Subject: Ring light on a folding floor stand

Hello,

Our customers film themselves, take portraits and do make-up at home. We want to offer them a dimmable LED ring light on a folding floor stand, with a phone holder inside the ring. We expect to sell 100,000 a year.

With the light upright, its centre must go from 1.2 m for a seated person to 1.75 m for a standing one. More height is welcome if it doesn't lengthen the folded stand, which may be 520 mm long at most. The light, taken off, must fit a 650 mm bag. Everything except phone and adapter should weigh under 2.5 kg. Setting up must need no tools.

The light should tilt 80 degrees forward and back and stay where it is put. The feet must stay within a 760 mm circle, and the set must not fall over on a floor sloping 5 degrees, at any height or tilt.

We need at least 4,000 lm, soft and even, adjustable from warm (3200 K) to daylight (5500 K). It runs for hours indoors, in rooms up to 35 °C, from our 24 V, 3 A adapter with a 5.5 x 2.1 mm plug.

The opening should be at least 320 mm, so that a hand can reach and turn the phone. Phones are 55 to 90 mm wide, up to 10 mm thick and 250 g, held upright or sideways. The user should be able to tip the phone 25 degrees any way.

The stand will also carry other lights, up to 3.5 kg in all, so its top must be the usual 16 mm (5/8 inch) spigot with a 1/4-20 thread. The phone holder should also fit on a 1/4-20 thread, so that it can be exchanged.

Regards

# The design

**What the brief fixes**

The hard cases are a high lamp tipped flat, and 3.5 kg on the stand. I estimate the lamp with a 250 g phone at 1.3 kg, its centre of mass about 235 mm from the tilt axis, so flat it pulls 1.3 × 9.81 × 0.235 = 3.0 N m. The stand weighs about 1.1 kg, so with 3.5 kg on it each foot bears 15 N.

**Design decisions**

1. **Legs that fold upwards.** The legs hinge on a hub 344 mm above the floor and swing up beside the column for storage. An ordinary stand, with its column starting near the floor and its legs folding down, would end about 240 mm lower for the same folded length. Here the folded stand is 461 mm long, from the hub's underside to the leg tips.

2. **Four tubes.** They are 25.4, 22, 19 and 16 mm in diameter and 325 to 360 mm long. Three tubes would save a joint, but in the same folded length they end about 190 mm lower. Four put the lamp's centre anywhere from 1,075 to 1,927 mm. The reserve is useful because the centre drops when the lamp tips.

3. **Split collars lock the column.** A screw bearing on a 0.6 mm tube wall would dent it. Each PA6-GF30 collar has a lower band screwed shut on its own tube and an upper band that a wing nut closes on the next. At 0.6 N m an M5 bolt pulls about 0.6 / (0.2 × 0.005) = 600 N. Two PP half shells guide each inner tube's lower end and stop it at full height. The lamp's 3.0 N m puts 28 MPa on the top tube (section modulus 108 mm³).

4. **One slider locks all three legs.** Pairs of steel braces tie the legs to a slider on the outer tube. The load tries to push the slider up. A foot's 15 N acts 294 mm from the hinge and the brace only 25 mm from it, so each brace pair carries 176 N and the slider 480 N on a frictionless floor. At a floor friction of 0.3 this falls to about 310 N. A hand screw presses a TPU shoe on the tube with 600 N; with friction of 0.5 at the shoe and 0.25 at the bore opposite, it holds 450 N. A row of detents would hold more, but would allow only set stances; one catch at the working stance is enough to back up the shoe. It is a hook of 1 mm spring steel that turns on the lower hub's rivet and is swung over the slider's screw. At the full 480 N its 6 mm back would see about 520 MPa, too much for the soft steel of the braces.

5. **A friction tilt joint.** A toothed joint with 24 teeth would move in 15 degree steps, too coarse for aiming a light. I use two hard rubber washers keyed to the foot's 8 mm leaf, squeezed in the socket's fork. Two faces × 0.6 friction × 600 N × 8 mm mean radius give 5.8 N m, almost twice the flat lamp's pull.

6. **A steel plate behind the foot.** The flat lamp's moment at the rim, about 2.4 N m, acts on a foot 24 mm deep. That is some 200 N on two M4 screws, held for hours. Threads in ABS would creep, so the screws enter a 60 × 14 × 3 mm steel plate in a walled slot. Cross ribs carry the moment to the inner wall, and diagonal ribs stiffen the open trough against twist.

7. **Ring and light.** The ring is 480 mm outside with a 355 mm opening. It carries 448 LEDs, half of them warm and half cool, in 64 strings of seven. One colour alone, at 72 mA a string, takes 2.3 A and 55 W; with half the LEDs it would give only half the light. The control board caps both colours together at the same 2.3 A. The diffuser's crown stands 17.8 mm above the boards, and the LED rows are 16 mm apart. Slots in the back let heat out.

8. **Quarter arcs for boards and diffuser.** A whole ring board would use only 29% of the square it is cut from; quarters nest. Quarter diffusers need a much smaller mould, at the price of four seams of about 1.1 mm. A key on each keeps the seams even.

9. **Ball head and spring clamp.** A simple hinge would tip the phone one way only. A 16 mm ball leans 30 degrees all round and is locked by a screw driving a 40 degree wedge. The clamp opens from 49.5 to 100 mm, and two springs give about 8 N closed and 26 N open. A second thread in its back holds the phone upright.

**How the pieces are made**

- Housing, clamp and dimmer knobs: moulded ABS. The housing has 2.4 mm walls, 1 degree of draft and cored bosses.
- Hubs, collars, foot, socket and wing grips: moulded PA6-GF30 with cored pockets; the grips are moulded over steel fasteners.
- Diffusers: moulded neutral opal PC, with tabs staggered so that the mould's slides pass.
- Column and legs: steel tube, sawn, drilled in jigs and painted. Fits leave room for the coat.
- Braces, plates and hook: stamped steel with round ends or corners.
- Spigot, post and ball-head metalwork: turned from bar, with thread reliefs. The wedge is die-cast zinc.
- Boards: FR4 with components on one side.
- Bought: screws, nuts, rivets, switch, potentiometers, strain relief and DC lead.

**Assembly**

1. Rivet the lower hub to the outer tube, with the hook under the rivet's head. Slide on the slider, drop in the shoe, then the nut above its heel.
2. Plug the legs, rivet legs and braces with the hook turned aside, then fit the slider's screw, which would otherwise block the rivets.
3. Press the spigot into the bare top tube and slide the top collar on from below.
4. Peg the shells on each inner tube, insert it, and fit its collar and wing nut.
5. Put the steel plate and post nut in the housing; add foot, post, switch, lead, control board and knobs.
6. Screw down and wire the LED boards, test, and snap on the diffusers.
7. Join foot and socket, and set the lamp on the spigot.
8. Load ball, seat and wedge from below, run the screw into the wedge's slot, then close the plug. Add the locking disc and screw the head onto the post.
9. Fit springs, rods and jaw to the clamp, and screw it on.

**Check against the brief**

- Lamp centre 1.2 to 1.75 m: met, 1,075 to 1,927 mm.
- Folded stand 520 mm: met, 461 mm.
- Light in a 650 mm bag: met, 567 mm with its socket in line.
- Mass under 2.5 kg: about 2.1 kg from volumes; to be weighed.
- No tools for setting up: met; every user lock has a hand grip.
- Tilt 80 degrees each way: met, 109 degrees to the stops. The socket's wing knob can meet the foot beyond about 93 degrees backwards.
- Tilt stays put: 5.8 N m against 3.0 N m; friction to be tested. The far rim may sag about 12 mm when flat.
- Feet within 760 mm: met, about 685 mm.
- Stable on 5 degrees: **missed when tilted**. Upright at full height it tips at about 7 degrees, but flat between two legs at about 2. Turning the lamp over a leg and setting the legs 25 degrees wider gives about 9, but needs a circle of some 910 mm. I keep the small stance, so a yoke must replace the foot and pivot the ring at its centre of mass; tilting then shifts no weight. The yoke's arms, and how they pack in the 650 mm bag, have to be worked out. The yoke, the phone's elbow and the column's air brake, both named below, share the 0.4 kg left and are not yet in the model that follows; all three hold up its release.
- 4,000 lm and evenness: to be tested; I expect about 4,800 lm over the whole colour range, as one colour's 32 strings at 72 mA take the same 2.3 A as both colours together.
- 3200 to 5500 K: to be measured through the diffuser. The LEDs are 3000 and 6000 K, so the neutral opal may take 6000 - 5500 = 500 K off the cool end. A warm-tinted diffuser would take 1,700 K and bring daylight down to about 4300 K.
- Hours at 35 °C: to be tested. I estimate the ABS bosses at 77 °C against a limit of 80.
- 24 V, 3 A adapter: met, 2.3 A through a 5.5 x 2.1 mm socket. There is no guard against reversed polarity, so the control board must gain a blocking transistor or diode before release.
- Opening 320 mm: met, 355 mm.
- Phones 55 to 90 mm wide, 10 mm thick: met, 49.5 to 100 mm and a 12 mm mouth. The grip on 250 g is to be tested.
- Tip the phone 25 degrees: met sideways, 30 degrees. **Missed upright**, where the ball's neck lies in a slot; the phone then also stands in front of the ring. An elbow between ball and clamp must keep the neck upright; its reach has to be worked out.
- 3.5 kg on the stand: to be tested. A very slippery floor needs about 0.65 N m on the slider's screw. A slip would drop the light, so the hook on the lower hub also holds the slider, after some 0.3 mm, until it is swung away by hand. At a wider stance, or if the hook isn't swung back after unfolding, the shoe holds alone. In the second case its 450 N can fall short of the 480 N, so a spring must swing the hook home; the model has none yet.
- 16 mm spigot and 1/4-20 threads: met, 15.9 mm with a 1/4-20 stud; the phone clamp has 1/4-20 nuts.
- Dimmable: by a knob that turns 280 degrees; the range is to be measured.
- 100,000 a year: moulding, stamping and turning suit it; the number of mould cavities has to be worked out.

Two weak spots remain: the column has no cushion if a collar is loosened under load, and the post can be unscrewed by hand. The first can crush fingers, so a close-fitting plug at the foot of each inner tube must brake the fall on trapped air, with a small vent so that the column can still be raised and lowered; its fit and vent have to be worked out and tested with 3.5 kg. The second needs a nylon locking patch on the post's lower thread, still to be specified; liquid thread locker could crack the ABS round the nut.

design.py (build123d, millimetres) builds the pieces and their assembly, and ends with product, the parts list, where each made piece names the folder of its shop programs. Its other words: bodies: what moves as one, the first standing still; joins: how the copies of a body hold; joints: a tree, each at 0 in the pose drawn; after: joints that move first; holds_by: the pair that keeps a setting, or hand, or load; lifts_off: kept on by its weight, or free to be pulled out; stops: copies that meet at the end of a range; loops: pins that close a linkage; springs: their two ends; cables: drawn only; order: each copy with the way it comes from, and how far; show: about six seconds of the product at work; comes_out: pulls right out; prop: only held or worked on; carries: the load of its use; yearly: how many are made in a year; spec: the ratings, loads, sizes and flows of such a product; turn: leaves its place by turning; lead: screwed in along its way; aside: pushed off its place meanwhile. Part 1 of 2:

FILE: design.py
"""18-inch LED ring light with a phone holder, on a reverse-folding stand."""
from math import atan2, cos, degrees, radians, sin, sqrt, tan

from build123d import *


DRAFT = 0.5
M4_NUT, M5_NUT, UNC_NUT = (4, 7, 3.2), (5, 8, 4.7), (6.35, 11.1, 5.6)  # thread, across flats, height
M5_WASHER = (10, 5.3, 1)  # outside, bore, thickness
M5_HEAD, M5_PITCH, HEAD_TIGHT = 3.5, 0.8, 0.08
UNC, UNC_PITCH, UNC_RELIEF = 6.35, 1.27, 4.7  # 1/4-20 UNC, the camera thread
RELIEF_W = 2
RIVET_HOLE = 4.1
VOLTS, WATTS = 24, 55

# Legs and hubs
LEG_D, LEG_LEN, LEG_TAIL, LEG_ANGLE = 16, 453, 7, 41.5
LEG_WAYS, BOSS_ANGLE = (90, 210, 330), 60
LEG_WALL = 0.5
PLUG_HEAD, PLUG_EDGE = 3, 1
BRACE_LEN, BRACE_W, BRACE_T, BRACE_AT = 168, 11, 1.5, 91
JOGGLE, JOGGLE_FROM, JOGGLE_TO, JOGGLE_R = 3, 132, 159, 3
HUB_D, FORK_GAP, FORK_ROOT, BOSS_W, BOSS_R = 32, 17, 15.5, 14, 27.5
HUB_R, HUB_FORK, HUB_REACH, HUB_BELOW, HUB_ABOVE = 36.5, 25, 43.5, 8, 10.5
HUB_FLOOR, HUB_RIVET_Z = 2, 3
SLIDER_R, SLIDER_FORK, SLIDER_REACH, SLIDER_BELOW, SLIDER_ABOVE = 24.5, 22.6, 32, 10, 12
SLIDER_PLAY, BRACE_SPAN = 0.3, 26  # the span is over a pair of braces
SLIDER_BOSS_R, SLIDER_SCREW_Z, SLIDER_NUT_R = 27.3, 4, 24
HOOK_T, HOOK_W, HOOK_BACK, HOOK_PLAY, HOOK_FREE = 1, 10, 9, 0.3, 6  # it runs between the slider's boss and the thumb knob; 6 degrees free it
SHOE_W, SHOE_H, SHOE_SEAM, SHOE_BACK, SHOE_DIMPLE = 12, 16, 13.5, 17.2, 1.5
SHOE_PLATE_W, SHOE_PLATE_T = 7.5, 1.5
HEEL_W, HEEL_R, NUT_DROP = 5, 23, 4.7  # the shoe's heel lies under the nut's corner, so far below the screw

# Column
TUBE_D = (25.4, 22, 19, 16)
TUBE_WALL = (0.8, 0.6, 0.6, 0.6)  # the outer tube bears the brake shoe
TUBE_LEN = (325, 340, 355, 360)
DRAWN_OUT = (0, 0, 8, 6)
SHELL_LEN, SHELL_T, SHELL_EDGE, PEG_D, PEG_Z = 40, 0.7, 2, 5, 7
COLLAR_H, COLLAR_WALL, COLLAR_SEAT, COLLAR_STEP = 32, 3, 12.5, 17
COLLAR_WAYS, WING_TURNS = (208, 208, 110), (120, 90, 90)
LUG_HALF, LUG_OUT, BOLT_OUT, SLIT = 8.5, 11, 4.5, 1.6
FIX_Z, LOCK_Z = 6, 24.5
FIX_NUT_DEPTH = 4.5
SPIGOT_D = 15.9  # 5/8 inch light-stand spigot
SPIGOT_H, SPIGOT_STUD, SPIGOT_SHANK, WAIST_D, WAIST_W = 25, 6.5, 20, 13, 8
FLANGE_D, FLANGE_T = 19, 2

# Knobs
WING_SPAN, WING_T, WING_HUB, WING_H = 31, 4.8, 12, 9
WING_NUT_H, WING_SCREW_H = 18, 14
THUMB_D, THUMB_H, THUMB_T = 14, 12, 9
THUMB_SPAN = 30  # its wings lie level
NUT_DEPTH, HEAD_DEPTH, LOCK_SCREW = 2.5, 4, 16

# Tilt bracket
SOCKET_W, SOCKET_DEPTH, SOCKET_STEP, TILT_H, CHEEK_R, FORK_FLOOR = 23, 24, 27, 45.5, 10.5, 28.5
SOCKET_SCREW_Z, SOCKET_NUT_Y, SOCKET_BOSS_Y = 17, 14.5, 17.5
LEAF_T, LEAF_R, LEAF_TOP, FOOT_W, FOOT_DEPTH = 8, 11.5, 12.5, 71, 24
FRICTION_D, FRICTION_T, FRICTION_KEY = 20.6, 2, 10  # hard rubber washers, keyed on hexagons in the leaf
FRICTION_POCKET, FRICTION_SQUEEZE, LEAD_IN = 1.6, 0.05, 0.7
FOOT_WALL, FOOT_SCREW_X, FOOT_SCREW_Z = 2.6, 24, 41
RING_ABOVE_TILT = 281

# Lamp: x to the right, y up, z toward the sitter, from the back of the trough
RING_R, OPENING_R = 240, 177.5
DEPTH, WALL, BACK_R, LIP, LIP_T, TROUGH_DRAFT = 30, 2.4, 6, 1, 2, 1
COVER_T, COVER_H, COVER_R, COVER_PLAY, COVER_ARC = 1.6, 11, 8, 0.2, 89.7
OUTER_TABS, INNER_TABS, TAB_W, TAB_H, BARB, KEY_W = (-141, -50, 50, 141), (-100, 100), 12, 5, 0.5, 3
GATE_POCKET = (4.6, 4, 0.6)  # in the inner lip, under the diffusers' seams
BAY_W, BAY_DEPTH, MOUNT_Z, TRAP_TOP = 120, 8, 11, 18
POST_SEAT, POST_NUT_Y, TRAP_WALL = 181, 184, 2
PLATE, PLATE_Y, PLATE_PAD, PLATE_PLAY = (60, 14, 3), 232.4, 14, 0.3  # tapped steel plate behind the foot
RIB_X, RIB_T, RIB_TOP = 37.5, 2.4, 16.5
TRUSS_T, TRUSS_FROM, TRUSS_STEP, TRUSS_GAP, TRUSS_BAYS = 1.5, 15, 13, 1.4, 5  # diagonal ribs, in degrees from the foot each way
VENT_R, VENT_W, VENT_ARC = (197, 208, 219), 3.5, 26
LED_ROWS, LED_SPAN = ((187, 32), (203, 32), (219, 48)), 85  # radius and count on a quarter
LED_BOARD_R, LED_BOARD_ARC, LED_BOARD_Z, BOARD_T = (183.5, 231), 89.4, 20, 1.6
LED_SCREW_R, LED_SCREW_AT = 195, (-22.5, 22.5)
RAIL_R, LINK_AT = (195, 211, 225), 41.5  # plus, warm and cool rails
SCREW_BOSS_D, PILOT_D, BOARD_HOLE = 6, 2.3, 3.2
CONTROL_W, CONTROL_H, CONTROL_Y, CONTROL_Z, CONTROL_SCREW_X = 70, 31, -209.5, 3, 31
POT_X, POT_H, POT_LUGS, SHAFT_D, SHAFT_FLAT, SHAFT_LEN = 20, 7, 8.8, 6, 4.5, 16  # 9 mm pot with a 6 mm D shaft
KNOB_D, KNOB_H, KNOB_BORE = 14, 13, 11
SWITCH_AT, SWITCH_HOLE, LEAD_AT, LEAD_HOLE, LEAD_D = (46, -203), (13, 19.2), (0, -220), 7.5, 3.5
SUPPLY_PADS, FEED_PADS = ((-9, -12), (9, -12)), ((-9, 12), (-20, 12), (-31, 12))  # on the control board
LEAD_END = (-4, 56, 722)

# Ball head: z from the underside of its plug
POST_H, POST_D, POST_NECK, POST_STUDS = 21, 12, 10, (10.5, 8.5)
HEAD_D, HEAD_H, HEAD_WAY, HEAD_SLOT, HEAD_SCREW_Z = 26, 28, 108, 6, 13
BASE_T, BASE_THREAD, BASE_PITCH, BASE_RELIEF, BASE_H, THREAD_END, HEAD_BORE = 3, 18, 1, 1.5, 9, 10, 17
BALL_D, BALL_Z, BALL_FLAT, NECK_D, NECK_TOP, STUD_LEN = 16, 23, 7, 5, 16, 17
WEDGE_D, WEDGE_H, WEDGE_ANGLE, WEDGE_TOE, WEDGE_TOP = 15, 3.3, 40, -3, 15  # steep enough to let go
WEDGE_FLAT, WEDGE_SLOT = 4, 5.4  # the screw's tip lies in the slot
SEAT_TOP, SEAT_ROOF, SEAT_BOTTOM, SEAT_HOLE, SEAT_FLAT = 19, 15.8, 9.6, 9, 7.7
DISC_D, DISC_H, DISC_EDGE, EDGE = 27, 8, 0.8, 0.3

# Phone clamp: z from its underside, y toward the back
PHONE, PHONE_X = (157, 78, 10), 4
PHONE_FACE, SCREEN = (151, 73), (121, 68)
CASE_KEYS = ((-41, PHONE[1] / 2), (-41, -PHONE[1] / 2), (-28, -PHONE[1] / 2))
CLAMP_W, JAW_H, CAP_H, PAD_T, PAD_SIZE, GRIP = 32, 14, 7.5, 1.5, (28, 11), (49.5, 100)
CLAMP_FRONT, CLAMP_MOUTH, CLAMP_BACK, CLAMP_FLOOR, CLAMP_SEAM = -9, 6, 22.5, 3, 7
PORTRAIT_Z, PORTRAIT_D, PORTRAIT_SKIN = 45, 17, 1.5  # boss with a second camera thread in the back
ROD_D, ROD_HEAD, ROD_HEAD_T, ROD_X, ROD_Y, GUIDE_T = 5, 11, 1.5, 7.5, 14, 2
ROD_TIP_D, ROD_GRIP, ROD_BOSS_D, ROD_BOSS_H, ROD_PLAY = 4, 8.3, 8, 2.2, 0.2  # the tip is pressed into a boss of the jaw up to its shoulder
ROD_END_D, ROD_KNURL, ROD_TIGHT = 3.87, 4, 0.05  # the tip narrows with its drafted seat to a knurled end
SPRING_D, SPRING_WIRE, SPRING_COILS, SPRING_FREE = 9.2, 0.65, 16, 88  # the pair gives 8 N on the empty jaw and 26 N fully open

# Worked out from the sizes
BOSS_WAY = LEG_WAYS[0] + BOSS_ANGLE
SIN, COS = sin(radians(LEG_ANGLE)), cos(radians(LEG_ANGLE))
PIVOT_Z = (LEG_LEN - PLUG_EDGE) * COS + (LEG_D / 2 - PLUG_EDGE) * SIN + PLUG_EDGE
BRACE_OUT = HUB_R + BRACE_AT * SIN - SLIDER_R
BRACE_DROP = sqrt(BRACE_LEN**2 - BRACE_OUT**2)
SLIDER_Z = PIVOT_Z - BRACE_AT * COS + BRACE_DROP
TUBE_TOP = [PIVOT_Z - HUB_BELOW + HUB_FLOOR + TUBE_LEN[0]]
for i in (1, 2, 3):
    TUBE_TOP.append(TUBE_TOP[-1] + COLLAR_H + DRAWN_OUT[i] - (COLLAR_SEAT if i == 3 else 0))
FORK_W = LEAF_T + 2 * (FRICTION_T - FRICTION_POCKET - FRICTION_SQUEEZE)
SOCKET_Z = TUBE_TOP[3] + FLANGE_T
TILT_Z = SOCKET_Z + TILT_H
RING_Z = TILT_Z + RING_ABOVE_TILT
HEAD_Z = RING_Z - POST_SEAT + POST_H
CLAMP_Z = HEAD_Z + BALL_Z + NECK_TOP + DISC_H
RIM = COVER_T + COVER_PLAY + LIP  # from the diffuser's edge to the trough's wall
LEAN = tan(radians(TROUGH_DRAFT))
COLUMN_H = 2 * (JAW_H + PAD_T) + GRIP[0] - CAP_H
OPENED = PHONE[1] - GRIP[0]
ROD_Z = OPENED + ROD_HEAD_T + 2 * ROD_PLAY
ROD_SHOULDER = COLUMN_H + OPENED - ROD_BOSS_H - ROD_Z
ROD_LEN = ROD_SHOULDER + ROD_GRIP
SPRING_TOP = COLUMN_H - ROD_BOSS_H - ROD_PLAY - GUIDE_T
SPRING_LEN = SPRING_TOP - ROD_Z
QUARTER = Plane.XZ.rotated((0, 0, -COVER_ARC / 2))
ON_BASE = (Align.CENTER, Align.CENTER, Align.MIN)


def spin(points, mode=Mode.ADD):
    """Revolves a half section of (radius, z) points about z."""
    with BuildSketch(Plane.XZ) as section:
        Polygon(*points, align=None)
    revolve(section.sketch, Axis.Z, mode=mode)


def cored(d, z_narrow, z_wide):
    """A drafted hole on the z axis, of diameter d at its narrow end."""
    wide = d / 2 + abs(z_wide - z_narrow) * tan(radians(DRAFT))
    spin([(0, z_narrow), (d / 2, z_narrow), (wide, z_wide), (0, z_wide)], Mode.SUBTRACT)


def nut_slot(flats, length):
    """A slot that grips a nut by its flats and seats it, corner down, on the origin."""
    half = (flats - HEAD_TIGHT) / 2
    corner = flats / sqrt(3)
    with BuildSketch(mode=Mode.PRIVATE) as slot:
        Polygon((0, -corner), (half, half / sqrt(3) - corner), (half, length), (-half, length), (-half, half / sqrt(3) - corner), align=None)
    return slot.sketch


def stud(z, length):
    """Half section of a 1/4-20 stud with its relief, from a shoulder at z to its tip."""
    way = 1 if length > 0 else -1
    return [(UNC_RELIEF / 2, z), (UNC_RELIEF / 2, z + way * RELIEF_W), (UNC / 2, z + way * RELIEF_W),
            (UNC / 2, z + length - way * 0.8), (UNC / 2 - 0.8, z + length), (0, z + length)]


# ---------------------------------------------------------------- stand
def make_tube(i):
    with BuildPart() as tube:
        with BuildSketch():
            Circle(TUBE_D[i] / 2)
            Circle(TUBE_D[i] / 2 - TUBE_WALL[i], mode=Mode.SUBTRACT)
        extrude(amount=TUBE_LEN[i])
        d, z = tube_hole(i)
        with Locations(Plane.YZ * Pos(0, z)):
            Cylinder(d / 2, 2 * TUBE_D[i], mode=Mode.SUBTRACT)
    return tube.part


def tube_hole(i):
    """Diameter and height of the cross hole for the hub's rivet or the shells' pegs."""
    return (PEG_D, PEG_Z) if i else (RIVET_HOLE, HUB_RIVET_Z + HUB_BELOW - HUB_FLOOR)


def make_guide_shell(i):  # its peg lies in the tube's hole, and the next larger tube keeps it there
    bore = TUBE_D[i] / 2 + 0.05
    with BuildPart() as shell:
        with BuildSketch():
            Circle(bore + SHELL_T)
            Circle(bore, mode=Mode.SUBTRACT)
            split(bisect_by=Plane.YZ.offset(SHELL_EDGE))
        extrude(amount=SHELL_LEN)
        with Locations(Plane.YZ.offset(bore - 1.5) * Pos(0, PEG_Z)):
            Cylinder(PEG_D / 2 - 0.1, 1.6, align=ON_BASE)
    return shell.part


def slit_outline(length):
    with BuildSketch() as slit:
        mouth = SLIT / 2 + length * tan(radians(1))
        Polygon((0, -SLIT / 2), (length, -mouth), (length, mouth), (0, SLIT / 2), align=None)
    return slit.sketch


def make_collar(i):
    """The lower band is screwed shut on tube i; the upper band clamps the next tube."""
    outer, inner = TUBE_D[i] / 2, TUBE_D[i + 1] / 2
    end, back = outer + LUG_OUT, -outer - COLLAR_WALL - 1
    with BuildPart() as collar:
        spin([(0, 0), (outer + COLLAR_WALL, 0), (outer + COLLAR_WALL, COLLAR_STEP - 1), (inner + COLLAR_WALL, COLLAR_STEP),
              (inner + COLLAR_WALL, COLLAR_H), (0, COLLAR_H)])
        Box(end + 1, 2 * LUG_HALF, COLLAR_H, align=(Align.MIN, Align.CENTER, Align.MIN))
        with BuildSketch(Plane.XZ):
            Polygon((back, 0), (end, 0), (end, COLLAR_SEAT), (-3, COLLAR_SEAT), (-3, COLLAR_STEP), (end, COLLAR_STEP),
                    (end, COLLAR_H), (back, COLLAR_H), align=None)
        extrude(amount=-back, both=True, taper=DRAFT, mode=Mode.INTERSECT)
        spin([(0, 0), (outer + 0.05, 0), (outer + 0.05, COLLAR_SEAT), (inner + 0.15, COLLAR_SEAT),
              (inner + 0.15, COLLAR_H), (0, COLLAR_H)], Mode.SUBTRACT)
        extrude(slit_outline(end), COLLAR_H, mode=Mode.SUBTRACT)
        for z, d, flats, deep in ((FIX_Z, 4, M4_NUT[1] + 0.2, FIX_NUT_DEPTH), (LOCK_Z, 5, M5_NUT[1] - HEAD_TIGHT, M5_HEAD)):
            with Locations(Plane.XZ * Pos(outer + BOLT_OUT, z)):
                Cylinder(d / 2 + 0.15, 2 * LUG_HALF, mode=Mode.SUBTRACT)
            with BuildSketch(Plane.XZ.offset(deep - LUG_HALF)), Locations((outer + BOLT_OUT, z)):
                RegularPolygon(flats / 2, 6, major_radius=False, rotation=30)
            extrude(amount=-LUG_HALF, mode=Mode.SUBTRACT)
    return collar.part


def star(fork, reach, boss, below, above):
    """What both hubs share: a ring with three forks and a boss between two of them."""
    with BuildPart() as hub:
        with BuildSketch(Plane.XY.offset(-below)):
            Circle(HUB_D / 2)
            with PolarLocations(reach / 2, 3):
                Rectangle(reach, fork)
            with PolarLocations(FORK_ROOT + reach / 2, 3):
                RectangleRounded(reach, FORK_GAP, 1, mode=Mode.SUBTRACT)
            with PolarLocations(boss / 2, 1, BOSS_ANGLE):
                Rectangle(boss, BOSS_W)
        extrude(amount=below + above, taper=DRAFT)
    return hub.part


def make_lower_hub(drilled=True):
    with BuildPart() as hub:
        add(star(HUB_FORK, HUB_REACH, BOSS_R, HUB_BELOW, HUB_ABOVE))
        cored(TUBE_D[0] + 0.1, HUB_FLOOR - HUB_BELOW, HUB_ABOVE)
        with BuildSketch(Plane.XY.offset(HUB_ABOVE)), PolarLocations(BOSS_R - 7, 1, BOSS_ANGLE):
            RectangleRounded(8, BOSS_W - 5, 1)  # core
        extrude(amount=HUB_FLOOR - HUB_BELOW - HUB_ABOVE, taper=DRAFT, mode=Mode.SUBTRACT)
        if drilled:
            with PolarLocations(HUB_R, 3):
                Cylinder(RIVET_HOLE / 2, HUB_FORK, rotation=(90, 0, 0), mode=Mode.SUBTRACT)
            with Locations(Rot(0, 0, BOSS_ANGLE) * Pos(0, 0, HUB_RIVET_Z)):
                Cylinder(RIVET_HOLE / 2, 2 * BOSS_R, rotation=(0, 90, 0), mode=Mode.SUBTRACT)
    return hub.part


def shoe_plan(play):
    """The shoe seen along the column, as (radius, across) points."""
    wide, seam, back = SHOE_W / 2 + play, SHOE_SEAM + play, SHOE_BACK + play
    return [(10, -wide), (seam, -wide), (back, 2 - wide), (back, wide - 2), (seam, wide), (10, wide)]


def make_slider(drilled=True):
    d, flats, high = M5_NUT
    with BuildPart() as slider:
        add(star(SLIDER_FORK, SLIDER_REACH, SLIDER_BOSS_R, SLIDER_BELOW, SLIDER_ABOVE))
        cored(TUBE_D[0] + SLIDER_PLAY, -SLIDER_BELOW, SLIDER_ABOVE)
        with BuildSketch(Plane.XY.offset(SLIDER_ABOVE).rotated((0, 0, BOSS_ANGLE))):  # pocket for the shoe and its heel
            Polygon(*shoe_plan(0.35), align=None)
            with Locations((HEEL_R + 0.5, 0)):
                Rectangle(HEEL_R - SHOE_SEAM, HEEL_W + 0.9, align=(Align.MAX, Align.CENTER))
        extrude(amount=SLIDER_SCREW_Z - SHOE_H / 2 - 0.05 - SLIDER_ABOVE, taper=DRAFT, mode=Mode.SUBTRACT)
        with BuildSketch(Plane.XY.offset(SLIDER_ABOVE)), PolarLocations(SLIDER_NUT_R - high / 2 - 0.1, 1, BOSS_ANGLE):
            Rectangle(high + 0.4, flats + 0.3)  # pocket for the nut
        extrude(amount=SLIDER_SCREW_Z - NUT_DROP - SLIDER_ABOVE, taper=DRAFT, mode=Mode.SUBTRACT)
        with BuildSketch(Plane.XY.offset(-SLIDER_BELOW)), PolarLocations(SLIDER_BOSS_R - 5.5, 1, BOSS_ANGLE):
            Rectangle(5, BOSS_W - 5)  # core
        extrude(amount=4, taper=DRAFT, mode=Mode.SUBTRACT)
        if drilled:
            with PolarLocations(SLIDER_R, 3):
                Cylinder(RIVET_HOLE / 2, SLIDER_FORK, rotation=(90, 0, 0), mode=Mode.SUBTRACT)
            with Locations(Rot(0, 0, BOSS_ANGLE) * Pos(0, 0, SLIDER_SCREW_Z) * Rot(0, 90, 0)):
                Cylinder(d / 2 + 0.15, SLIDER_BOSS_R, align=ON_BASE, mode=Mode.SUBTRACT)
    return slider.part


SHOE_PLATE = Pos(0, 0, SHOE_BACK - SHOE_DIMPLE - SHOE_PLATE_T)


def make_shoe_plate():  # takes the screw's tip and spreads its force
    with BuildPart() as plate:
        with BuildSketch():
            RectangleRounded(SHOE_H, SHOE_PLATE_W, 0.5)
        extrude(amount=SHOE_PLATE_T)
    return plate.part


def make_brake_shoe():  # the nut stands on its heel, which keeps it in the slider while the screw is in the nut
    with BuildPart() as shoe:
        with BuildSketch(Plane.ZY):
            Polygon(*shoe_plan(0), align=None)
        extrude(amount=SHOE_H / 2, both=True)
        with BuildSketch(Plane.XY.offset(SHOE_BACK)), Locations((NUT_DROP, 0)):
            Rectangle(SHOE_H / 2 - NUT_DROP, HEEL_W, align=(Align.MIN, Align.CENTER))
        extrude(amount=HEEL_R - SHOE_BACK, taper=DRAFT)
        Cylinder(TUBE_D[0] / 2 + 0.04, SHOE_H, rotation=(0, 90, 0), mode=Mode.SUBTRACT)
        add(SHOE_PLATE * make_shoe_plate(), mode=Mode.SUBTRACT)
        with Locations((0, 0, SHOE_BACK)):
            Hole(2.6, SHOE_DIMPLE)
    return shoe.part


def make_slider_hook():
    """Turns on the hub's rivet, at the origin, and reaches over the slider's screw."""
    side, high = HOOK_W / 2, SLIDER_Z + SLIDER_SCREW_Z - PIVOT_Z - HUB_RIVET_Z
    gap = M5_NUT[0] / 2 + HOOK_PLAY
    with BuildPart() as hook:
        with BuildSketch() as outline:
            Polygon((-side, 0), (side, 0), (side, high - 20), (-gap, high - 6), (-gap, high + gap), (side, high + gap), (side, high + 8),
                    (-6, high + 12), (-HOOK_BACK, high + 9), (-HOOK_BACK, high - 15), (-side, high - 30), align=None)
            fillet(outline.vertices().sort_by(Axis.Y)[2:], 1)
            Circle(side)
            Circle(RIVET_HOLE / 2 + 0.05, mode=Mode.SUBTRACT)
        extrude(amount=HOOK_T)
    return hook.part

def make_leg():
    with BuildPart() as leg:
        with BuildSketch(Plane.XY.offset(-LEG_TAIL)):
            Circle(LEG_D / 2)
            Circle(LEG_D / 2 - LEG_WALL, mode=Mode.SUBTRACT)
        extrude(amount=LEG_TAIL + LEG_LEN - PLUG_HEAD)
        with Locations((0, 0, 0), (0, 0, BRACE_AT)):
            Cylinder(RIVET_HOLE / 2 + 0.05, 2 * LEG_D, rotation=(90, 0, 0), mode=Mode.SUBTRACT)
    return leg.part


def make_leg_plug():
    bore = LEG_D / 2 - LEG_WALL
    with BuildPart() as plug:
        spin([(0, 0), (5.3, 0), (5.5, -12), (bore - 0.4, -12), (bore + 0.1, -11), (bore + 0.2, 0), (LEG_D / 2, 0),
              (LEG_D / 2, PLUG_HEAD), (0, PLUG_HEAD)])
        fillet(plug.edges().sort_by(Axis.Z)[-1], PLUG_EDGE)
    return plug.part


def make_brace():
    end = BRACE_W / 2
    with BuildPart() as brace:
        with BuildSketch(Plane.XZ):
            with BuildLine():
                FilletPolyline((-end, 0), (JOGGLE_FROM, 0), (JOGGLE_TO, -JOGGLE), (BRACE_LEN + end, -JOGGLE), radius=JOGGLE_R + BRACE_T / 2)
            trace(line_width=BRACE_T)
        extrude(amount=end, both=True)
        with BuildSketch():
            with Locations((BRACE_LEN / 2, 0)):
                SlotCenterToCenter(BRACE_LEN, BRACE_W)
            with Locations((0, 0), (BRACE_LEN, 0)):
                Circle(RIVET_HOLE / 2 + 0.05, mode=Mode.SUBTRACT)
        extrude(amount=2 * JOGGLE, both=True, mode=Mode.INTERSECT)
    return brace.part


SHANK_R = TUBE_D[3] / 2 - TUBE_WALL[3] + 0.04  # knurled, and drawn smooth
WAIST_Z = FLANGE_T + SOCKET_SCREW_Z - WAIST_W / 2

def make_spigot():
    r, top = SPIGOT_D / 2, FLANGE_T + SPIGOT_H
    with BuildPart() as spigot:
        spin([(0, -SPIGOT_SHANK), (SHANK_R - 0.5, -SPIGOT_SHANK), (SHANK_R, 1.5 - SPIGOT_SHANK), (SHANK_R, 0), (FLANGE_D / 2, 0),
              (FLANGE_D / 2, FLANGE_T), (r, FLANGE_T), (r, WAIST_Z), (WAIST_D / 2, WAIST_Z), (WAIST_D / 2, WAIST_Z + WAIST_W),
              (r, WAIST_Z + WAIST_W), (r, top - 1), (r - 1, top), *stud(top, SPIGOT_STUD)])
    return spigot.part


# ---------------------------------------------------------------- knobs
def wing(height, floor):
    with BuildPart() as knob:
        with BuildSketch(Plane.XY.offset(height - WING_H)):
            Circle(WING_HUB / 2)
            SlotOverall(WING_SPAN, WING_T)
        extrude(amount=WING_H, taper=2)
        with Locations((0, 0, height - 45)):
            Sphere(45, mode=Mode.INTERSECT)
        Cone(WING_HUB / 2 - 0.15, WING_HUB / 2, height - WING_H, align=ON_BASE)
        cored(5.3, floor, height)
    return knob.part


def make_wing_nut():
    with BuildPart() as knob:
        add(wing(WING_NUT_H, NUT_DEPTH))
        cored(5.3, NUT_DEPTH, 0)
        with Locations((0, 0, NUT_DEPTH)):
            add(nut(*M5_NUT), mode=Mode.SUBTRACT)
    return knob.part


def make_wing_knob():
    with BuildPart() as knob:
        add(wing(WING_SCREW_H, HEAD_DEPTH + M5_HEAD))
        with Locations((0, 0, HEAD_DEPTH)):
            add(bolt(LOCK_SCREW), mode=Mode.SUBTRACT)
    return knob.part


def make_thumb_knob():
    with BuildPart() as knob:
        with BuildSketch():
            Circle(THUMB_D / 2)
            SlotOverall(THUMB_SPAN, THUMB_T)
        extrude(amount=THUMB_H, taper=1)
        with BuildSketch(), GridLocations(THUMB_SPAN - THUMB_T - 1.5, 0, 2, 1):
            SlotOverall(5.5, THUMB_T - 5)  # cores
        extrude(amount=THUMB_H - 2.5, taper=1, mode=Mode.SUBTRACT)
        cored(7, NUT_DEPTH + M5_HEAD, THUMB_H)
        with Locations((0, 0, NUT_DEPTH)):
            add(bolt(LOCK_SCREW), mode=Mode.SUBTRACT)
    return knob.part


# ---------------------------------------------------------------- tilt bracket
def socket_trap():
    slot = Plane.XZ.offset(-SOCKET_NUT_Y) * Pos(0, SOCKET_SCREW_Z) * Rot(0, 0, 180) * nut_slot(M5_NUT[1], 2 * SOCKET_SCREW_Z)
    return extrude(slot, M5_NUT[2] + 0.2, dir=(0, -1, 0), mode=Mode.PRIVATE)


def make_socket():
    side, gap = SOCKET_W / 2, FORK_W / 2
    d, flats = M5_NUT[:2]
    with BuildPart() as socket:
        with BuildSketch(Plane.YZ):
            Rectangle(SOCKET_DEPTH, SOCKET_STEP, align=(Align.CENTER, Align.MIN))
            Rectangle(2 * CHEEK_R, TILT_H, align=(Align.CENTER, Align.MIN))
            with Locations((0, TILT_H)):
                Circle(CHEEK_R)
        extrude(amount=side, both=True, taper=DRAFT)
        with BuildSketch(Plane.YZ), Locations((SOCKET_BOSS_Y - 4, SOCKET_SCREW_Z - 0.5)):
            RectangleRounded(8, 15, 1)  # boss for the wing screw's nut
        extrude(amount=BOSS_W / 2, both=True, taper=DRAFT)
        with Locations((0, 0, FORK_FLOOR)):
            Box(FORK_W, SOCKET_DEPTH, TILT_H, align=ON_BASE, mode=Mode.SUBTRACT)
        with BuildSketch(Plane.XY.offset(TILT_H)):  # lead-in for the friction washers
            Polygon((-gap, CHEEK_R - 1), (gap, CHEEK_R - 1), (gap + LEAD_IN, CHEEK_R + 0.1), (-gap - LEAD_IN, CHEEK_R + 0.1), align=None)
        revolve(axis=Axis((0, 0, TILT_H), (1, 0, 0)), revolution_arc=180, mode=Mode.SUBTRACT)
        spin([(0, 0), (SPIGOT_D / 2 + 0.15, 0), (SPIGOT_D / 2 + 0.15, SPIGOT_H + 0.5), (3.7, SPIGOT_H + 0.5), (3.7, FORK_FLOOR),
              (0, FORK_FLOOR)], Mode.SUBTRACT)
        add(socket_trap(), mode=Mode.SUBTRACT)
        with Locations(Pos(0, 0, SOCKET_SCREW_Z) * Rot(-90, 0, 0)):
            Cylinder(d / 2 + 0.15, SOCKET_BOSS_Y, align=ON_BASE, mode=Mode.SUBTRACT)
        with BuildSketch(Plane.YZ.offset(side)):  # cores in both sides
            with Locations((0, TILT_H - 5)):
                SlotCenterToCenter(10, 2 * CHEEK_R - 4, rotation=90)
            with Locations((0, TILT_H)):
                Circle(WING_HUB / 2 + 0.3, mode=Mode.SUBTRACT)
            with Locations((0, SPIGOT_H / 2 + 1)), GridLocations(16.5, 0, 2, 1):
                SlotOverall(SPIGOT_H - 3, 3, rotation=90)
        cores = extrude(amount=-3.5, taper=1, mode=Mode.SUBTRACT)
        mirror(cores, Plane.YZ, mode=Mode.SUBTRACT)
        with Locations(Plane.YZ * Pos(0, TILT_H)):
            Cylinder(d / 2 + 0.1, SOCKET_W, mode=Mode.SUBTRACT)
        with BuildSketch(Plane.YZ.offset(side)), Locations((0, TILT_H)):
            RegularPolygon((flats - HEAD_TIGHT) / 2, 6, major_radius=False)
        extrude(amount=-M5_HEAD, mode=Mode.SUBTRACT)
    return socket.part


def saddle():
    """The trough's outer wall, as the foot meets it."""
    r = RING_R - RIM - (DEPTH - MOUNT_Z) * LEAN
    with BuildPart() as cone, Locations((0, 0, RING_ABOVE_TILT)):
        Cone(r - 40 * LEAN, r + 40 * LEAN, 80, rotation=(90, 0, 0))
    return cone.part


def make_foot():
    leaf, end, top = LEAF_T / 2, FOOT_W / 2, 52
    with BuildPart() as foot:
        with BuildSketch(Plane.XZ) as flare:
            with BuildLine():
                Polyline((0, -12), (leaf, -12), (leaf, LEAF_TOP))
                Spline((leaf, LEAF_TOP), (10, 24), (30, 33), tangents=((0.1, 1), (1, 0.1)))
                RadiusArc((30, 33), (end, 39), -6.2)
                Polyline((end, 39), (end + 0.3, top), (0, top))
                mirror(about=Plane.YZ)
            make_face()
        extrude(amount=FOOT_DEPTH, both=True)
        with BuildSketch(Plane.YZ):
            Polygon((-LEAF_R, 0), (LEAF_R, 0), (FOOT_DEPTH / 2, top), (-FOOT_DEPTH / 2, top), align=None)
            Circle(LEAF_R)
        extrude(amount=FOOT_W, both=True, mode=Mode.INTERSECT)
        with BuildPart(mode=Mode.SUBTRACT):  # core from above
            with BuildSketch(Plane.XZ):
                Polygon((-1.3, 13), (1.3, 13), (8, 26), (19, 33.5), (end - 4, 36.5), (end - FOOT_WALL, top),
                        (FOOT_WALL - end, top), (4 - end, 36.5), (-19, 33.5), (-8, 26), align=None)
            extrude(amount=FOOT_DEPTH, both=True)
            with BuildSketch(Plane.XY.offset(top)):
                Rectangle(FOOT_W, FOOT_DEPTH - 2 * FOOT_WALL)
            extrude(amount=-top, taper=DRAFT, mode=Mode.INTERSECT)
            with Locations((0, 0, top - 25)), GridLocations(2 * FOOT_SCREW_X, 0, 2, 1):
                Cone(6.8, 6.4, 25, align=ON_BASE, mode=Mode.SUBTRACT)
        add(saddle(), mode=Mode.SUBTRACT)
        with Locations((0, 0, FOOT_SCREW_Z)), GridLocations(2 * FOOT_SCREW_X, 0, 2, 1):
            Cone(4.45, 4.2, 15, align=(Align.CENTER, Align.CENTER, Align.MAX), mode=Mode.SUBTRACT)
            Cone(2.3, 2.2, 8, align=ON_BASE, mode=Mode.SUBTRACT)
        with BuildSketch(Plane.YZ.offset(leaf - FRICTION_POCKET)):  # the washers' pockets and keys
            Circle(FRICTION_D / 2 + 0.1)
            RegularPolygon((FRICTION_KEY + HEAD_TIGHT) / 2, 6, major_radius=False, mode=Mode.SUBTRACT)
            with Locations((0, LEAF_TOP - 2.2)), GridLocations(17.4, 0, 2, 1):
                Circle(1.5)
        cores = extrude(amount=3, mode=Mode.SUBTRACT)
        mirror(cores, Plane.YZ, mode=Mode.SUBTRACT)
        Cylinder(2.6, 2 * LEAF_T, rotation=(0, 90, 0), mode=Mode.SUBTRACT)
    return foot.part


def washer(d, bore, thickness):
    with BuildPart() as ring:
        Cylinder(d / 2, thickness, align=ON_BASE)
        Hole(bore / 2)
    return ring.part


def make_friction_washer():
    with BuildPart() as disc:
        with BuildSketch():
            Circle(FRICTION_D / 2)
            RegularPolygon(FRICTION_KEY / 2, 6, major_radius=False, mode=Mode.SUBTRACT)
        extrude(amount=FRICTION_T)
    return disc.part


def make_foot_plate():
    with BuildPart() as plate:
        with BuildSketch():
            RectangleRounded(*PLATE[:2], 2)
        extrude(amount=PLATE[2])
        with GridLocations(2 * FOOT_SCREW_X, 0, 2, 1):
            Hole(M4_NUT[0] / 2)
    return plate.part


# ---------------------------------------------------------------- lamp
def trough(inset):
    """The housing's outside with its control bay, or its inside at an inset of one wall."""
    inner, outer = OPENING_R + RIM + inset, RING_R - RIM - inset
    with BuildPart() as body:
        for floor in (inset - BAY_DEPTH, inset):
            with BuildSketch(Plane.XZ) as section:
                lean = (DEPTH - floor) * LEAN
                Polygon((inner + lean, floor), (outer - lean, floor), (outer, DEPTH), (inner, DEPTH), align=None)
                fillet(section.vertices().sort_by(Axis.Y)[:2], BACK_R - inset)
            revolve(axis=Axis.Z)
            if floor < 0:
                with BuildSketch(Plane.XY.offset(WALL + BACK_R)), Locations((0, -RING_R)):
                    Rectangle(BAY_W - 2 * inset, RING_R)
                extrude(amount=-DEPTH, taper=2, mode=Mode.INTERSECT)
    return body.part


def ribs():
    """Cross ribs take the foot's moment to the inner wall, and diagonal ribs keep the open trough from twisting."""
    walls = (OPENING_R + RIM, RING_R - RIM)
    with BuildPart() as web:
        for k in range(TRUSS_BAYS):
            start = TRUSS_FROM + k * TRUSS_STEP - 90
            a = Vector(walls[k % 2], 0).rotate(Axis.Z, start)
            b = Vector(walls[1 - k % 2], 0).rotate(Axis.Z, start + TRUSS_STEP - TRUSS_GAP)
            with BuildSketch(Plane((a + b) / 2, x_dir=b - a, z_dir=(0, 0, 1))):
                Rectangle((b - a).length, TRUSS_T)
            extrude(amount=RIB_TOP, taper=DRAFT)
        with BuildSketch(Plane.XY.offset(1 - BAY_DEPTH)), Locations((RIB_X, -RING_R)):
            Rectangle(RIB_T, RING_R / 2, align=(Align.CENTER, Align.MIN))
        extrude(amount=RIB_TOP + BAY_DEPTH - 1, taper=DRAFT)
        mirror(about=Plane.YZ)
        add(trough(WALL / 4), mode=Mode.INTERSECT)
    return web.part


def traps():
    """Walls round the foot's plate and the post's nut, cored below them."""
    flats, high = UNC_NUT[1:]
    behind, below = PLATE[2] + PLATE_PLAY - PLATE_Y, (Align.CENTER, Align.MAX)
    with BuildPart() as walls:
        with BuildSketch(Plane.XY.offset(1 - BAY_DEPTH)):
            with Locations((0, behind + TRAP_WALL)):
                Rectangle(2 * RIB_X, 10, align=below)
            with Locations((0, behind - PLATE_PLAY)):
                Rectangle(PLATE[0] - 4, PLATE[2] - PLATE_PLAY, align=below, mode=Mode.SUBTRACT)
                Rectangle(2 * PLATE_PAD, 10, align=below, mode=Mode.SUBTRACT)
            with Locations((RIB_X, behind), (-RIB_X, behind)):
                Rectangle(2 * RIB_X - PLATE[0] - 2 * TRAP_WALL, 10, align=below, mode=Mode.SUBTRACT)
            with Locations((0, -POST_SEAT)):
                Rectangle(flats + 2 * TRAP_WALL, POST_NUT_Y - POST_SEAT + high + 0.4 + TRAP_WALL, align=below)
            with Locations((0, -POST_NUT_Y - 0.3)):
                Rectangle(flats - 4, high - 0.4, align=below, mode=Mode.SUBTRACT)
        extrude(amount=TRAP_TOP + BAY_DEPTH - 1, taper=DRAFT)
        add(trough(WALL / 2), mode=Mode.INTERSECT)
    return walls.part


def make_housing():
    floor, flats, high = WALL - BAY_DEPTH, *UNC_NUT[1:]
    with BuildPart() as housing:
        add(trough(0))
        add(trough(WALL), mode=Mode.SUBTRACT)
        for r in (OPENING_R + RIM - LIP, RING_R - RIM - 1):
            spin([(r, DEPTH - LIP_T), (r + LIP + 1, DEPTH - LIP_T), (r + LIP + 1, DEPTH), (r, DEPTH)])
        with Locations((0, 0, DEPTH)), PolarLocations(RING_R - RIM, 4, 45):  # notches for the diffusers' keys
            Box(2 * LIP, KEY_W + 0.4, 2 * LIP_T, align=(Align.MIN, Align.CENTER, Align.CENTER), mode=Mode.SUBTRACT)
        with Locations((0, 0, DEPTH - GATE_POCKET[2])), PolarLocations(OPENING_R + RIM - LIP, 4):  # the gates are sunk
            Box(*GATE_POCKET, align=ON_BASE, mode=Mode.SUBTRACT)
        with BuildSketch():  # vents, which the ribs bridge
            for r in VENT_R:
                with BuildLine(mode=Mode.PRIVATE) as arc:
                    CenterArc((0, 0), r, -VENT_ARC / 2, VENT_ARC)
                with PolarLocations(0, 7, -45, 315):
                    SlotArc(arc.wire(), VENT_W)
        extrude(amount=WALL, mode=Mode.SUBTRACT)
        add(ribs())
        add(traps())
        with Locations((0, -PLATE_Y, MOUNT_Z - PLATE[1] / 2)):
            Box(PLATE[0] + PLATE_PLAY, PLATE[2] + PLATE_PLAY, TRAP_TOP, align=(Align.CENTER, Align.MIN, Align.MIN), mode=Mode.SUBTRACT)
        with BuildSketch(Plane.XZ.offset(POST_NUT_Y)), Locations((0, MOUNT_Z)):
            add(nut_slot(flats, TRAP_TOP))
        extrude(amount=high + 0.2, mode=Mode.SUBTRACT)
        with BuildSketch(Plane.XZ.offset(POST_SEAT - 2)), Locations((0, MOUNT_Z)):  # its core pin also passes the outer wall, under the foot
            Circle(UNC / 2 + 0.2)
        extrude(amount=RING_R - OPENING_R, mode=Mode.SUBTRACT)
        with BuildSketch(Plane.XZ.offset(PLATE_Y - 6)), Locations((FOOT_SCREW_X, MOUNT_Z), (-FOOT_SCREW_X, MOUNT_Z)):
            Circle(M4_NUT[0] / 2 + 0.2)
        extrude(amount=12, mode=Mode.SUBTRACT)
        with BuildSketch(Plane.XY.offset(-BAY_DEPTH)), Locations((0, -POST_SEAT - 0.2)):
            Rectangle(POST_D + 2, 3, align=(Align.CENTER, Align.MIN))  # flat for the post
        extrude(amount=BAY_DEPTH + MOUNT_Z + POST_D / 2 + 1, taper=DRAFT, mode=Mode.SUBTRACT)
        # bosses for the boards
        with PolarLocations(LED_SCREW_R, 8, 45 + LED_SCREW_AT[0]):
            with Locations((0, 0, WALL)):
                Cone(SCREW_BOSS_D / 2 + 0.4, SCREW_BOSS_D / 2, LED_BOARD_Z - WALL, align=ON_BASE)
            Cone(2, 1.8, LED_BOARD_Z - 10.5, align=ON_BASE, mode=Mode.SUBTRACT)
            with Locations((0, 0, LED_BOARD_Z)):
                Hole(PILOT_D / 2, 9)
        with Locations((0, CONTROL_Y, floor)), GridLocations(2 * CONTROL_SCREW_X, 0, 2, 1):
            Cone(SCREW_BOSS_D / 2 + 0.2, SCREW_BOSS_D / 2, CONTROL_Z - floor, align=ON_BASE)
            Cylinder(PILOT_D / 2, CONTROL_Z - floor, align=ON_BASE, mode=Mode.SUBTRACT)
        with BuildSketch(Plane.XY.offset(-BAY_DEPTH)):  # shafts, switch and lead
            with Locations((POT_X, CONTROL_Y), (-POT_X, CONTROL_Y)):
                Circle(SHAFT_D / 2 + 0.5)
            with Locations(SWITCH_AT):
                Rectangle(*SWITCH_HOLE)
            with Locations(LEAD_AT):
                Circle(LEAD_HOLE / 2)
        extrude(amount=WALL, mode=Mode.SUBTRACT)
    return housing.part


def cover(inset):
    """The dome of a quarter of the diffuser about +x, from the trough's rim: its outside, or its inside at an inset of one wall."""
    with BuildPart() as body:
        with BuildSketch(QUARTER) as section, Locations(((RING_R + OPENING_R) / 2, 0)):
            Trapezoid(RING_R - OPENING_R - 2 * (RIM + inset), COVER_H - inset, 87, align=(Align.CENTER, Align.MIN))
            fillet(section.vertices().sort_by(Axis.Y)[-2:], COVER_R - inset)
        revolve(axis=Axis.Z, revolution_arc=COVER_ARC)
    return body.part


def tabs(rim, inward, places):
    """Snap tabs under one rim, at the given places along y; their barbs catch under the housing's lip."""
    catch, tip = -LIP_T - 0.1, COVER_T + COVER_PLAY + BARB
    section = [(0.1, 0.5), (0.2, -TAB_H), (COVER_T - 0.2, -TAB_H), (tip, catch - 0.6), (tip, catch), (COVER_T, catch), (COVER_T, 0.5)]
    with BuildPart() as hooks:
        with BuildSketch(QUARTER):
            Polygon(*[(rim + inward * u, z) for u, z in section], align=None)
        revolve(axis=Axis.Z, revolution_arc=COVER_ARC)
        with BuildSketch(Plane.YZ), Locations(*[(y, 0) for y in places]):
            Rectangle(TAB_W, 3 * TAB_H)
        extrude(amount=RING_R, mode=Mode.INTERSECT)
    return hooks.part


def make_diffuser():
    with BuildPart() as diffuser:
        with BuildSketch(QUARTER), Locations(((RING_R + OPENING_R) / 2, 0)):
            Trapezoid(RING_R - OPENING_R, COVER_T, 89, align=(Align.CENTER, Align.MIN))
        revolve(axis=Axis.Z, revolution_arc=COVER_ARC)
        add(cover(0))
        add(cover(COVER_T), mode=Mode.SUBTRACT)
        add(tabs(RING_R, -1, OUTER_TABS))
        add(tabs(OPENING_R, 1, INNER_TABS))
        with BuildSketch(), Locations((RING_R - RIM / 2 - COVER_PLAY, 0)):  # the key keeps the seams even
            Rectangle(RIM - LIP, KEY_W)
        extrude(amount=-LIP_T, taper=1)
    return diffuser.part


def make_led_board():
    with BuildPart() as board:
        with BuildSketch(Plane.XZ.rotated((0, 0, -LED_BOARD_ARC / 2))), Locations((LED_BOARD_R[0], 0)):
            Rectangle(LED_BOARD_R[1] - LED_BOARD_R[0], BOARD_T, align=Align.MIN)
        revolve(axis=Axis.Z, revolution_arc=LED_BOARD_ARC)
        with Locations(*[Rot(0, 0, a) * Pos(LED_SCREW_R, 0) for a in LED_SCREW_AT]):
            Hole(BOARD_HOLE / 2)
    return board.part


def make_control_board():
    with BuildPart() as board:
        with BuildSketch():
            RectangleRounded(CONTROL_W, CONTROL_H, 2)
            with Locations((0, -CONTROL_H / 2)):
                SlotOverall(20, 10, rotation=90, mode=Mode.SUBTRACT)
            with GridLocations(2 * CONTROL_SCREW_X, 0, 2, 1):
                Circle(BOARD_HOLE / 2, mode=Mode.SUBTRACT)
            with GridLocations(2 * POT_X, 0, 2, 1), GridLocations(POT_LUGS, 0, 2, 1):
                Circle(1.1, mode=Mode.SUBTRACT)
        extrude(amount=BOARD_T)
    return board.part


def make_dimmer_knob():
    with BuildPart() as knob:
        with BuildSketch():
            Circle(KNOB_D / 2)
            with PolarLocations(KNOB_D / 2 + 0.5, 12, 15):
                Circle(1, mode=Mode.SUBTRACT)
        extrude(amount=KNOB_H, taper=2)
        for z, play, deep, taper in ((0, 0.15, KNOB_BORE - 3, DRAFT), (KNOB_BORE - 3, -0.04, 3, 0)):  # a lead, then the seat that grips
            with BuildSketch(Plane.XY.offset(z)):
                Circle(SHAFT_D / 2 + play)
                split(bisect_by=Plane.XZ.offset(SHAFT_FLAT - SHAFT_D / 2 + play), keep=Keep.BOTTOM)
            extrude(amount=deep, taper=taper, mode=Mode.SUBTRACT)
        with Locations((0, 3, KNOB_H)):
            Box(1, 5, 0.8, mode=Mode.SUBTRACT)
    return knob.part


# ---------------------------------------------------------------- ball head
POST_BODY = [(POST_D / 2, 0), (POST_D / 2, 5), (POST_NECK / 2, POST_H - 5.5), (POST_D / 2, POST_H - 3), (POST_D / 2, POST_H)]
LIP_R = BALL_D / 2 + 0.02


def make_post():
    with BuildPart() as post:
        spin([*reversed(stud(0, -POST_STUDS[0])), *POST_BODY, *stud(POST_H, POST_STUDS[1])])
    return post.part


def make_base_plug():
    r, thread = HEAD_D / 2, BASE_THREAD / 2
    with BuildPart() as plug:
        spin([(UNC / 2, 0), (r - DISC_EDGE, 0), (r, DISC_EDGE), (r, BASE_T - EDGE), (r - EDGE, BASE_T), (thread - 0.7, BASE_T), (thread - 0.7, BASE_T + BASE_RELIEF),
              (thread, BASE_T + BASE_RELIEF), (thread, BASE_H - 0.6), (thread - 0.6, BASE_H), (UNC / 2, BASE_H)])
    return plug.part

def make_ball_housing():
    r = HEAD_D / 2
    with BuildPart() as housing:
        spin([(BASE_THREAD / 2, BASE_T), (r - EDGE, BASE_T), (r, BASE_T + EDGE), (r, HEAD_H - 1), (r - 1, HEAD_H), (0, HEAD_H), (0, BALL_Z + 0.5),
              (HEAD_BORE / 2, BALL_Z + 0.5), (HEAD_BORE / 2, THREAD_END), (BASE_THREAD / 2, THREAD_END)])
        with Locations((0, 0, BALL_Z)):
            Sphere(LIP_R, mode=Mode.SUBTRACT)
        with BuildSketch(Plane.YZ), Locations((0, HEAD_H)):
            SlotCenterToCenter(2 * (HEAD_H - BALL_Z), HEAD_SLOT, rotation=90)
        extrude(amount=-r, mode=Mode.SUBTRACT)
        with Locations(Plane.YZ * Pos(0, HEAD_SCREW_Z)):
            Cylinder(2.1, HEAD_D, mode=Mode.SUBTRACT)
            Cylinder(2.5, r, align=ON_BASE, mode=Mode.SUBTRACT)
    return housing.part


def make_ball_stud():
    top = NECK_TOP + STUD_LEN
    with BuildPart() as ball:
        Sphere(BALL_D / 2)
        split(bisect_by=Plane.XY.offset(-sqrt(BALL_D**2 - BALL_FLAT**2) / 2))
        spin([(0, 0), (NECK_D / 2, 0), (NECK_D / 2, NECK_TOP - 1.5), (UNC / 2, NECK_TOP), (UNC / 2, top - 0.8), (UNC / 2 - 0.8, top), (0, top)])
    return ball.part


RAMP = Plane.XY.offset(BASE_H + WEDGE_H).rotated((0, -WEDGE_ANGLE, 0))


def make_wedge():  # its slot straddles the screw, which keeps it from turning
    with BuildPart() as wedge:
        with BuildSketch(Plane.XY.offset(BASE_H)):
            Circle(WEDGE_D / 2)
            split(bisect_by=Plane.YZ.offset(WEDGE_TOE))
            with Locations((WEDGE_FLAT, 0)):
                Rectangle(WEDGE_D, WEDGE_SLOT, align=(Align.MIN, Align.CENTER), mode=Mode.SUBTRACT)
        extrude(amount=WEDGE_TOP - BASE_H, taper=1.5)
        split(bisect_by=RAMP, keep=Keep.BOTTOM)
    return wedge.part

def make_ball_seat():  # its skirt reaches down the wedge's ramp, which keeps it from turning
    with BuildPart() as seat:
        with BuildSketch(Plane.XY.offset(SEAT_TOP)):
            Circle(HEAD_BORE / 2 - 0.15)
            split(bisect_by=Plane.XZ.offset(-SEAT_FLAT))  # a flat keeps the gate off the bore
        extrude(amount=SEAT_BOTTOM - SEAT_TOP, taper=DRAFT)
        with BuildPart(mode=Mode.SUBTRACT):
            Cylinder(HEAD_BORE / 2, SEAT_ROOF, align=ON_BASE)
            split(bisect_by=RAMP, keep=Keep.BOTTOM)
        with Locations((0, 0, BALL_Z)):
            Sphere(BALL_D / 2, mode=Mode.SUBTRACT)
        cored(SEAT_HOLE, SEAT_TOP, SEAT_BOTTOM)
    return seat.part


def make_lock_disc():  # its rim is knurled, and drawn smooth
    with BuildPart() as disc:
        Cylinder(DISC_D / 2, DISC_H, align=ON_BASE)
        chamfer(disc.edges().filter_by(GeomType.CIRCLE), DISC_EDGE)
        Hole(UNC / 2)
    return disc.part


# ---------------------------------------------------------------- phone clamp
# Moulded-in nuts: one below, and one in the back, by which the phone stands upright with the ball's neck in its slot
CLAMP_NUTS = [Pos(0, 0, CLAMP_FLOOR), Pos(0, CLAMP_BACK, PORTRAIT_Z) * Rot(-90, 0, 0)]


def make_clamp_body():
    mid, deep = (CLAMP_FRONT + CLAMP_BACK) / 2, CLAMP_BACK - CLAMP_FRONT
    stop = ROD_Z + GRIP[1] - PHONE[1]
    with BuildPart() as body:
        with BuildSketch(Plane.XY.offset(CLAMP_SEAM)), Locations((0, mid)):
            plan = RectangleRounded(CLAMP_W, deep, 3)
        extrude(amount=-CLAMP_SEAM, taper=3)
        extrude(Pos(0, 0, CLAMP_SEAM) * plan, amount=COLUMN_H - CLAMP_SEAM, taper=DRAFT)
        fillet(body.edges().group_by(Axis.Z)[0], 2)
        with BuildSketch(Plane.YZ):  # the mouth, with a lip in front
            Polygon((-CLAMP_MOUTH, JAW_H), (CLAMP_MOUTH, JAW_H), (CLAMP_MOUTH + 0.6, COLUMN_H), (CLAMP_FRONT, COLUMN_H),
                    (CLAMP_FRONT, JAW_H + 3), (-CLAMP_MOUTH - 0.5, JAW_H + 3), align=None)
        extrude(amount=CLAMP_W, both=True, mode=Mode.SUBTRACT)
        with BuildSketch(), Locations((0, ROD_Y)):  # room for the springs
            SlotCenterToCenter(2 * ROD_X, ROD_HEAD + 1.3)
        extrude(amount=stop, taper=DRAFT, mode=Mode.SUBTRACT)
        with BuildSketch(Plane.XY.offset(stop)), Locations((0, ROD_Y)):
            RectangleRounded(8, ROD_HEAD - 0.5, 1)
        extrude(amount=SPRING_TOP - stop, taper=DRAFT, mode=Mode.SUBTRACT)
        with Locations((ROD_X, ROD_Y), (-ROD_X, ROD_Y)):
            Cone(SPRING_D / 2 + 0.85, SPRING_D / 2 + 0.2, SPRING_TOP, align=ON_BASE, mode=Mode.SUBTRACT)
        with BuildSketch(Plane.XY.offset(COLUMN_H)), Locations((0, ROD_Y)):  # room for the jaw's bosses
            SlotCenterToCenter(2 * ROD_X, ROD_BOSS_D + 1)
        extrude(amount=-ROD_BOSS_H - ROD_PLAY, taper=1, mode=Mode.SUBTRACT)
        with BuildSketch(Plane.XY.offset(SPRING_TOP + GUIDE_T)), Locations((ROD_X, ROD_Y), (-ROD_X, ROD_Y)):
            Circle(ROD_D / 2 + 0.17)
        extrude(amount=-GUIDE_T, taper=DRAFT, mode=Mode.SUBTRACT)
        with BuildSketch(), Locations((0, -1)), GridLocations(21.5, 0, 2, 1):  # cores from below
            RectangleRounded(5, PAD_SIZE[1] - 0.5, 1)
        extrude(amount=JAW_H - 2.5, taper=DRAFT, mode=Mode.SUBTRACT)
        with Locations(CLAMP_NUTS[1] * Pos(0, 0, -1)):
            Cone(PORTRAIT_D / 2 + 0.3, PORTRAIT_D / 2, 1 + UNC_NUT[2] + PORTRAIT_SKIN, align=ON_BASE)
        with Locations(*CLAMP_NUTS):
            add(nut(*UNC_NUT), mode=Mode.SUBTRACT)
            Cylinder(UNC / 2 + 0.15, UNC_NUT[2] + PORTRAIT_SKIN, align=ON_BASE, mode=Mode.SUBTRACT)
        cored(UNC + 0.3, CLAMP_FLOOR, 0)
        cored(UNC + 1.2, CLAMP_FLOOR + UNC_NUT[2], JAW_H)
    return body.part


def make_clamp_jaw():
    """Origin on the underside of its cap, which rests on the body's column when the clamp is empty."""
    drop = JAW_H - CAP_H
    with BuildPart() as jaw:
        with BuildSketch(), Locations((0, (CLAMP_FRONT + CLAMP_BACK) / 2)):
            RectangleRounded(CLAMP_W + 1, CLAMP_BACK - CLAMP_FRONT + 1, 3.5)
        extrude(amount=CAP_H, taper=2)
        fillet(jaw.edges().group_by(Axis.Z)[-1], 2.5)
        with BuildSketch(), Locations((0, (CLAMP_FRONT + CLAMP_MOUTH) / 2)):
            RectangleRounded(CLAMP_W - 1, CLAMP_MOUTH - CLAMP_FRONT, 2)
        extrude(amount=-drop - 3, taper=1)
        with BuildSketch(Plane.YZ):
            Polygon((-CLAMP_MOUTH, -drop), (-CLAMP_MOUTH - 0.5, -drop - 3), (CLAMP_MOUTH, -drop - 3), (CLAMP_MOUTH, -drop), align=None)
        extrude(amount=CLAMP_W, both=True, mode=Mode.SUBTRACT)
        with BuildSketch(Plane.XY.offset(-drop)), Locations((0, -1)), GridLocations(5.6, 0, 5, 1):
            SlotOverall(10, 2, rotation=90)  # cores, narrow enough for the pad to bridge
        extrude(amount=JAW_H - 2.5, taper=DRAFT, mode=Mode.SUBTRACT)
        with BuildSketch():
            with Locations((0, ROD_Y)):
                Rectangle(5, 10)
                with GridLocations(CLAMP_W - 5.6, 0, 2, 1):
                    SlotOverall(7, 1.8, rotation=90)
            with Locations((0, ROD_Y)), GridLocations(0, 11.4, 1, 2):
                SlotOverall(CLAMP_W - 5, 2)
        extrude(amount=CAP_H - 2, taper=DRAFT, mode=Mode.SUBTRACT)
        with BuildSketch(), Locations((ROD_X, ROD_Y), (-ROD_X, ROD_Y)):  # bosses and seats for the rods
            Circle(ROD_BOSS_D / 2)
        extrude(amount=-ROD_BOSS_H, taper=2)
        with BuildSketch(Plane.XY.offset(-ROD_BOSS_H)), Locations((ROD_X, ROD_Y), (-ROD_X, ROD_Y)):
            Circle((ROD_TIP_D - ROD_TIGHT) / 2)
        extrude(amount=ROD_GRIP + ROD_PLAY, taper=DRAFT, mode=Mode.SUBTRACT)
    return jaw.part


ROD_PROFILE = [(0, -ROD_HEAD_T), (ROD_HEAD / 2 - 0.3, -ROD_HEAD_T), (ROD_HEAD / 2, 0.3 - ROD_HEAD_T), (ROD_HEAD / 2, 0), (ROD_D / 2, 0),
               (ROD_D / 2, ROD_SHOULDER), (ROD_TIP_D / 2, ROD_SHOULDER), (ROD_END_D / 2, ROD_LEN - ROD_KNURL),
               (ROD_END_D / 2, ROD_LEN - EDGE), (ROD_END_D / 2 - EDGE, ROD_LEN), (0, ROD_LEN)]


def make_guide_rod():  # its tip is knurled to hold in the jaw
    with BuildPart() as rod:
        spin(ROD_PROFILE)
    return rod.part
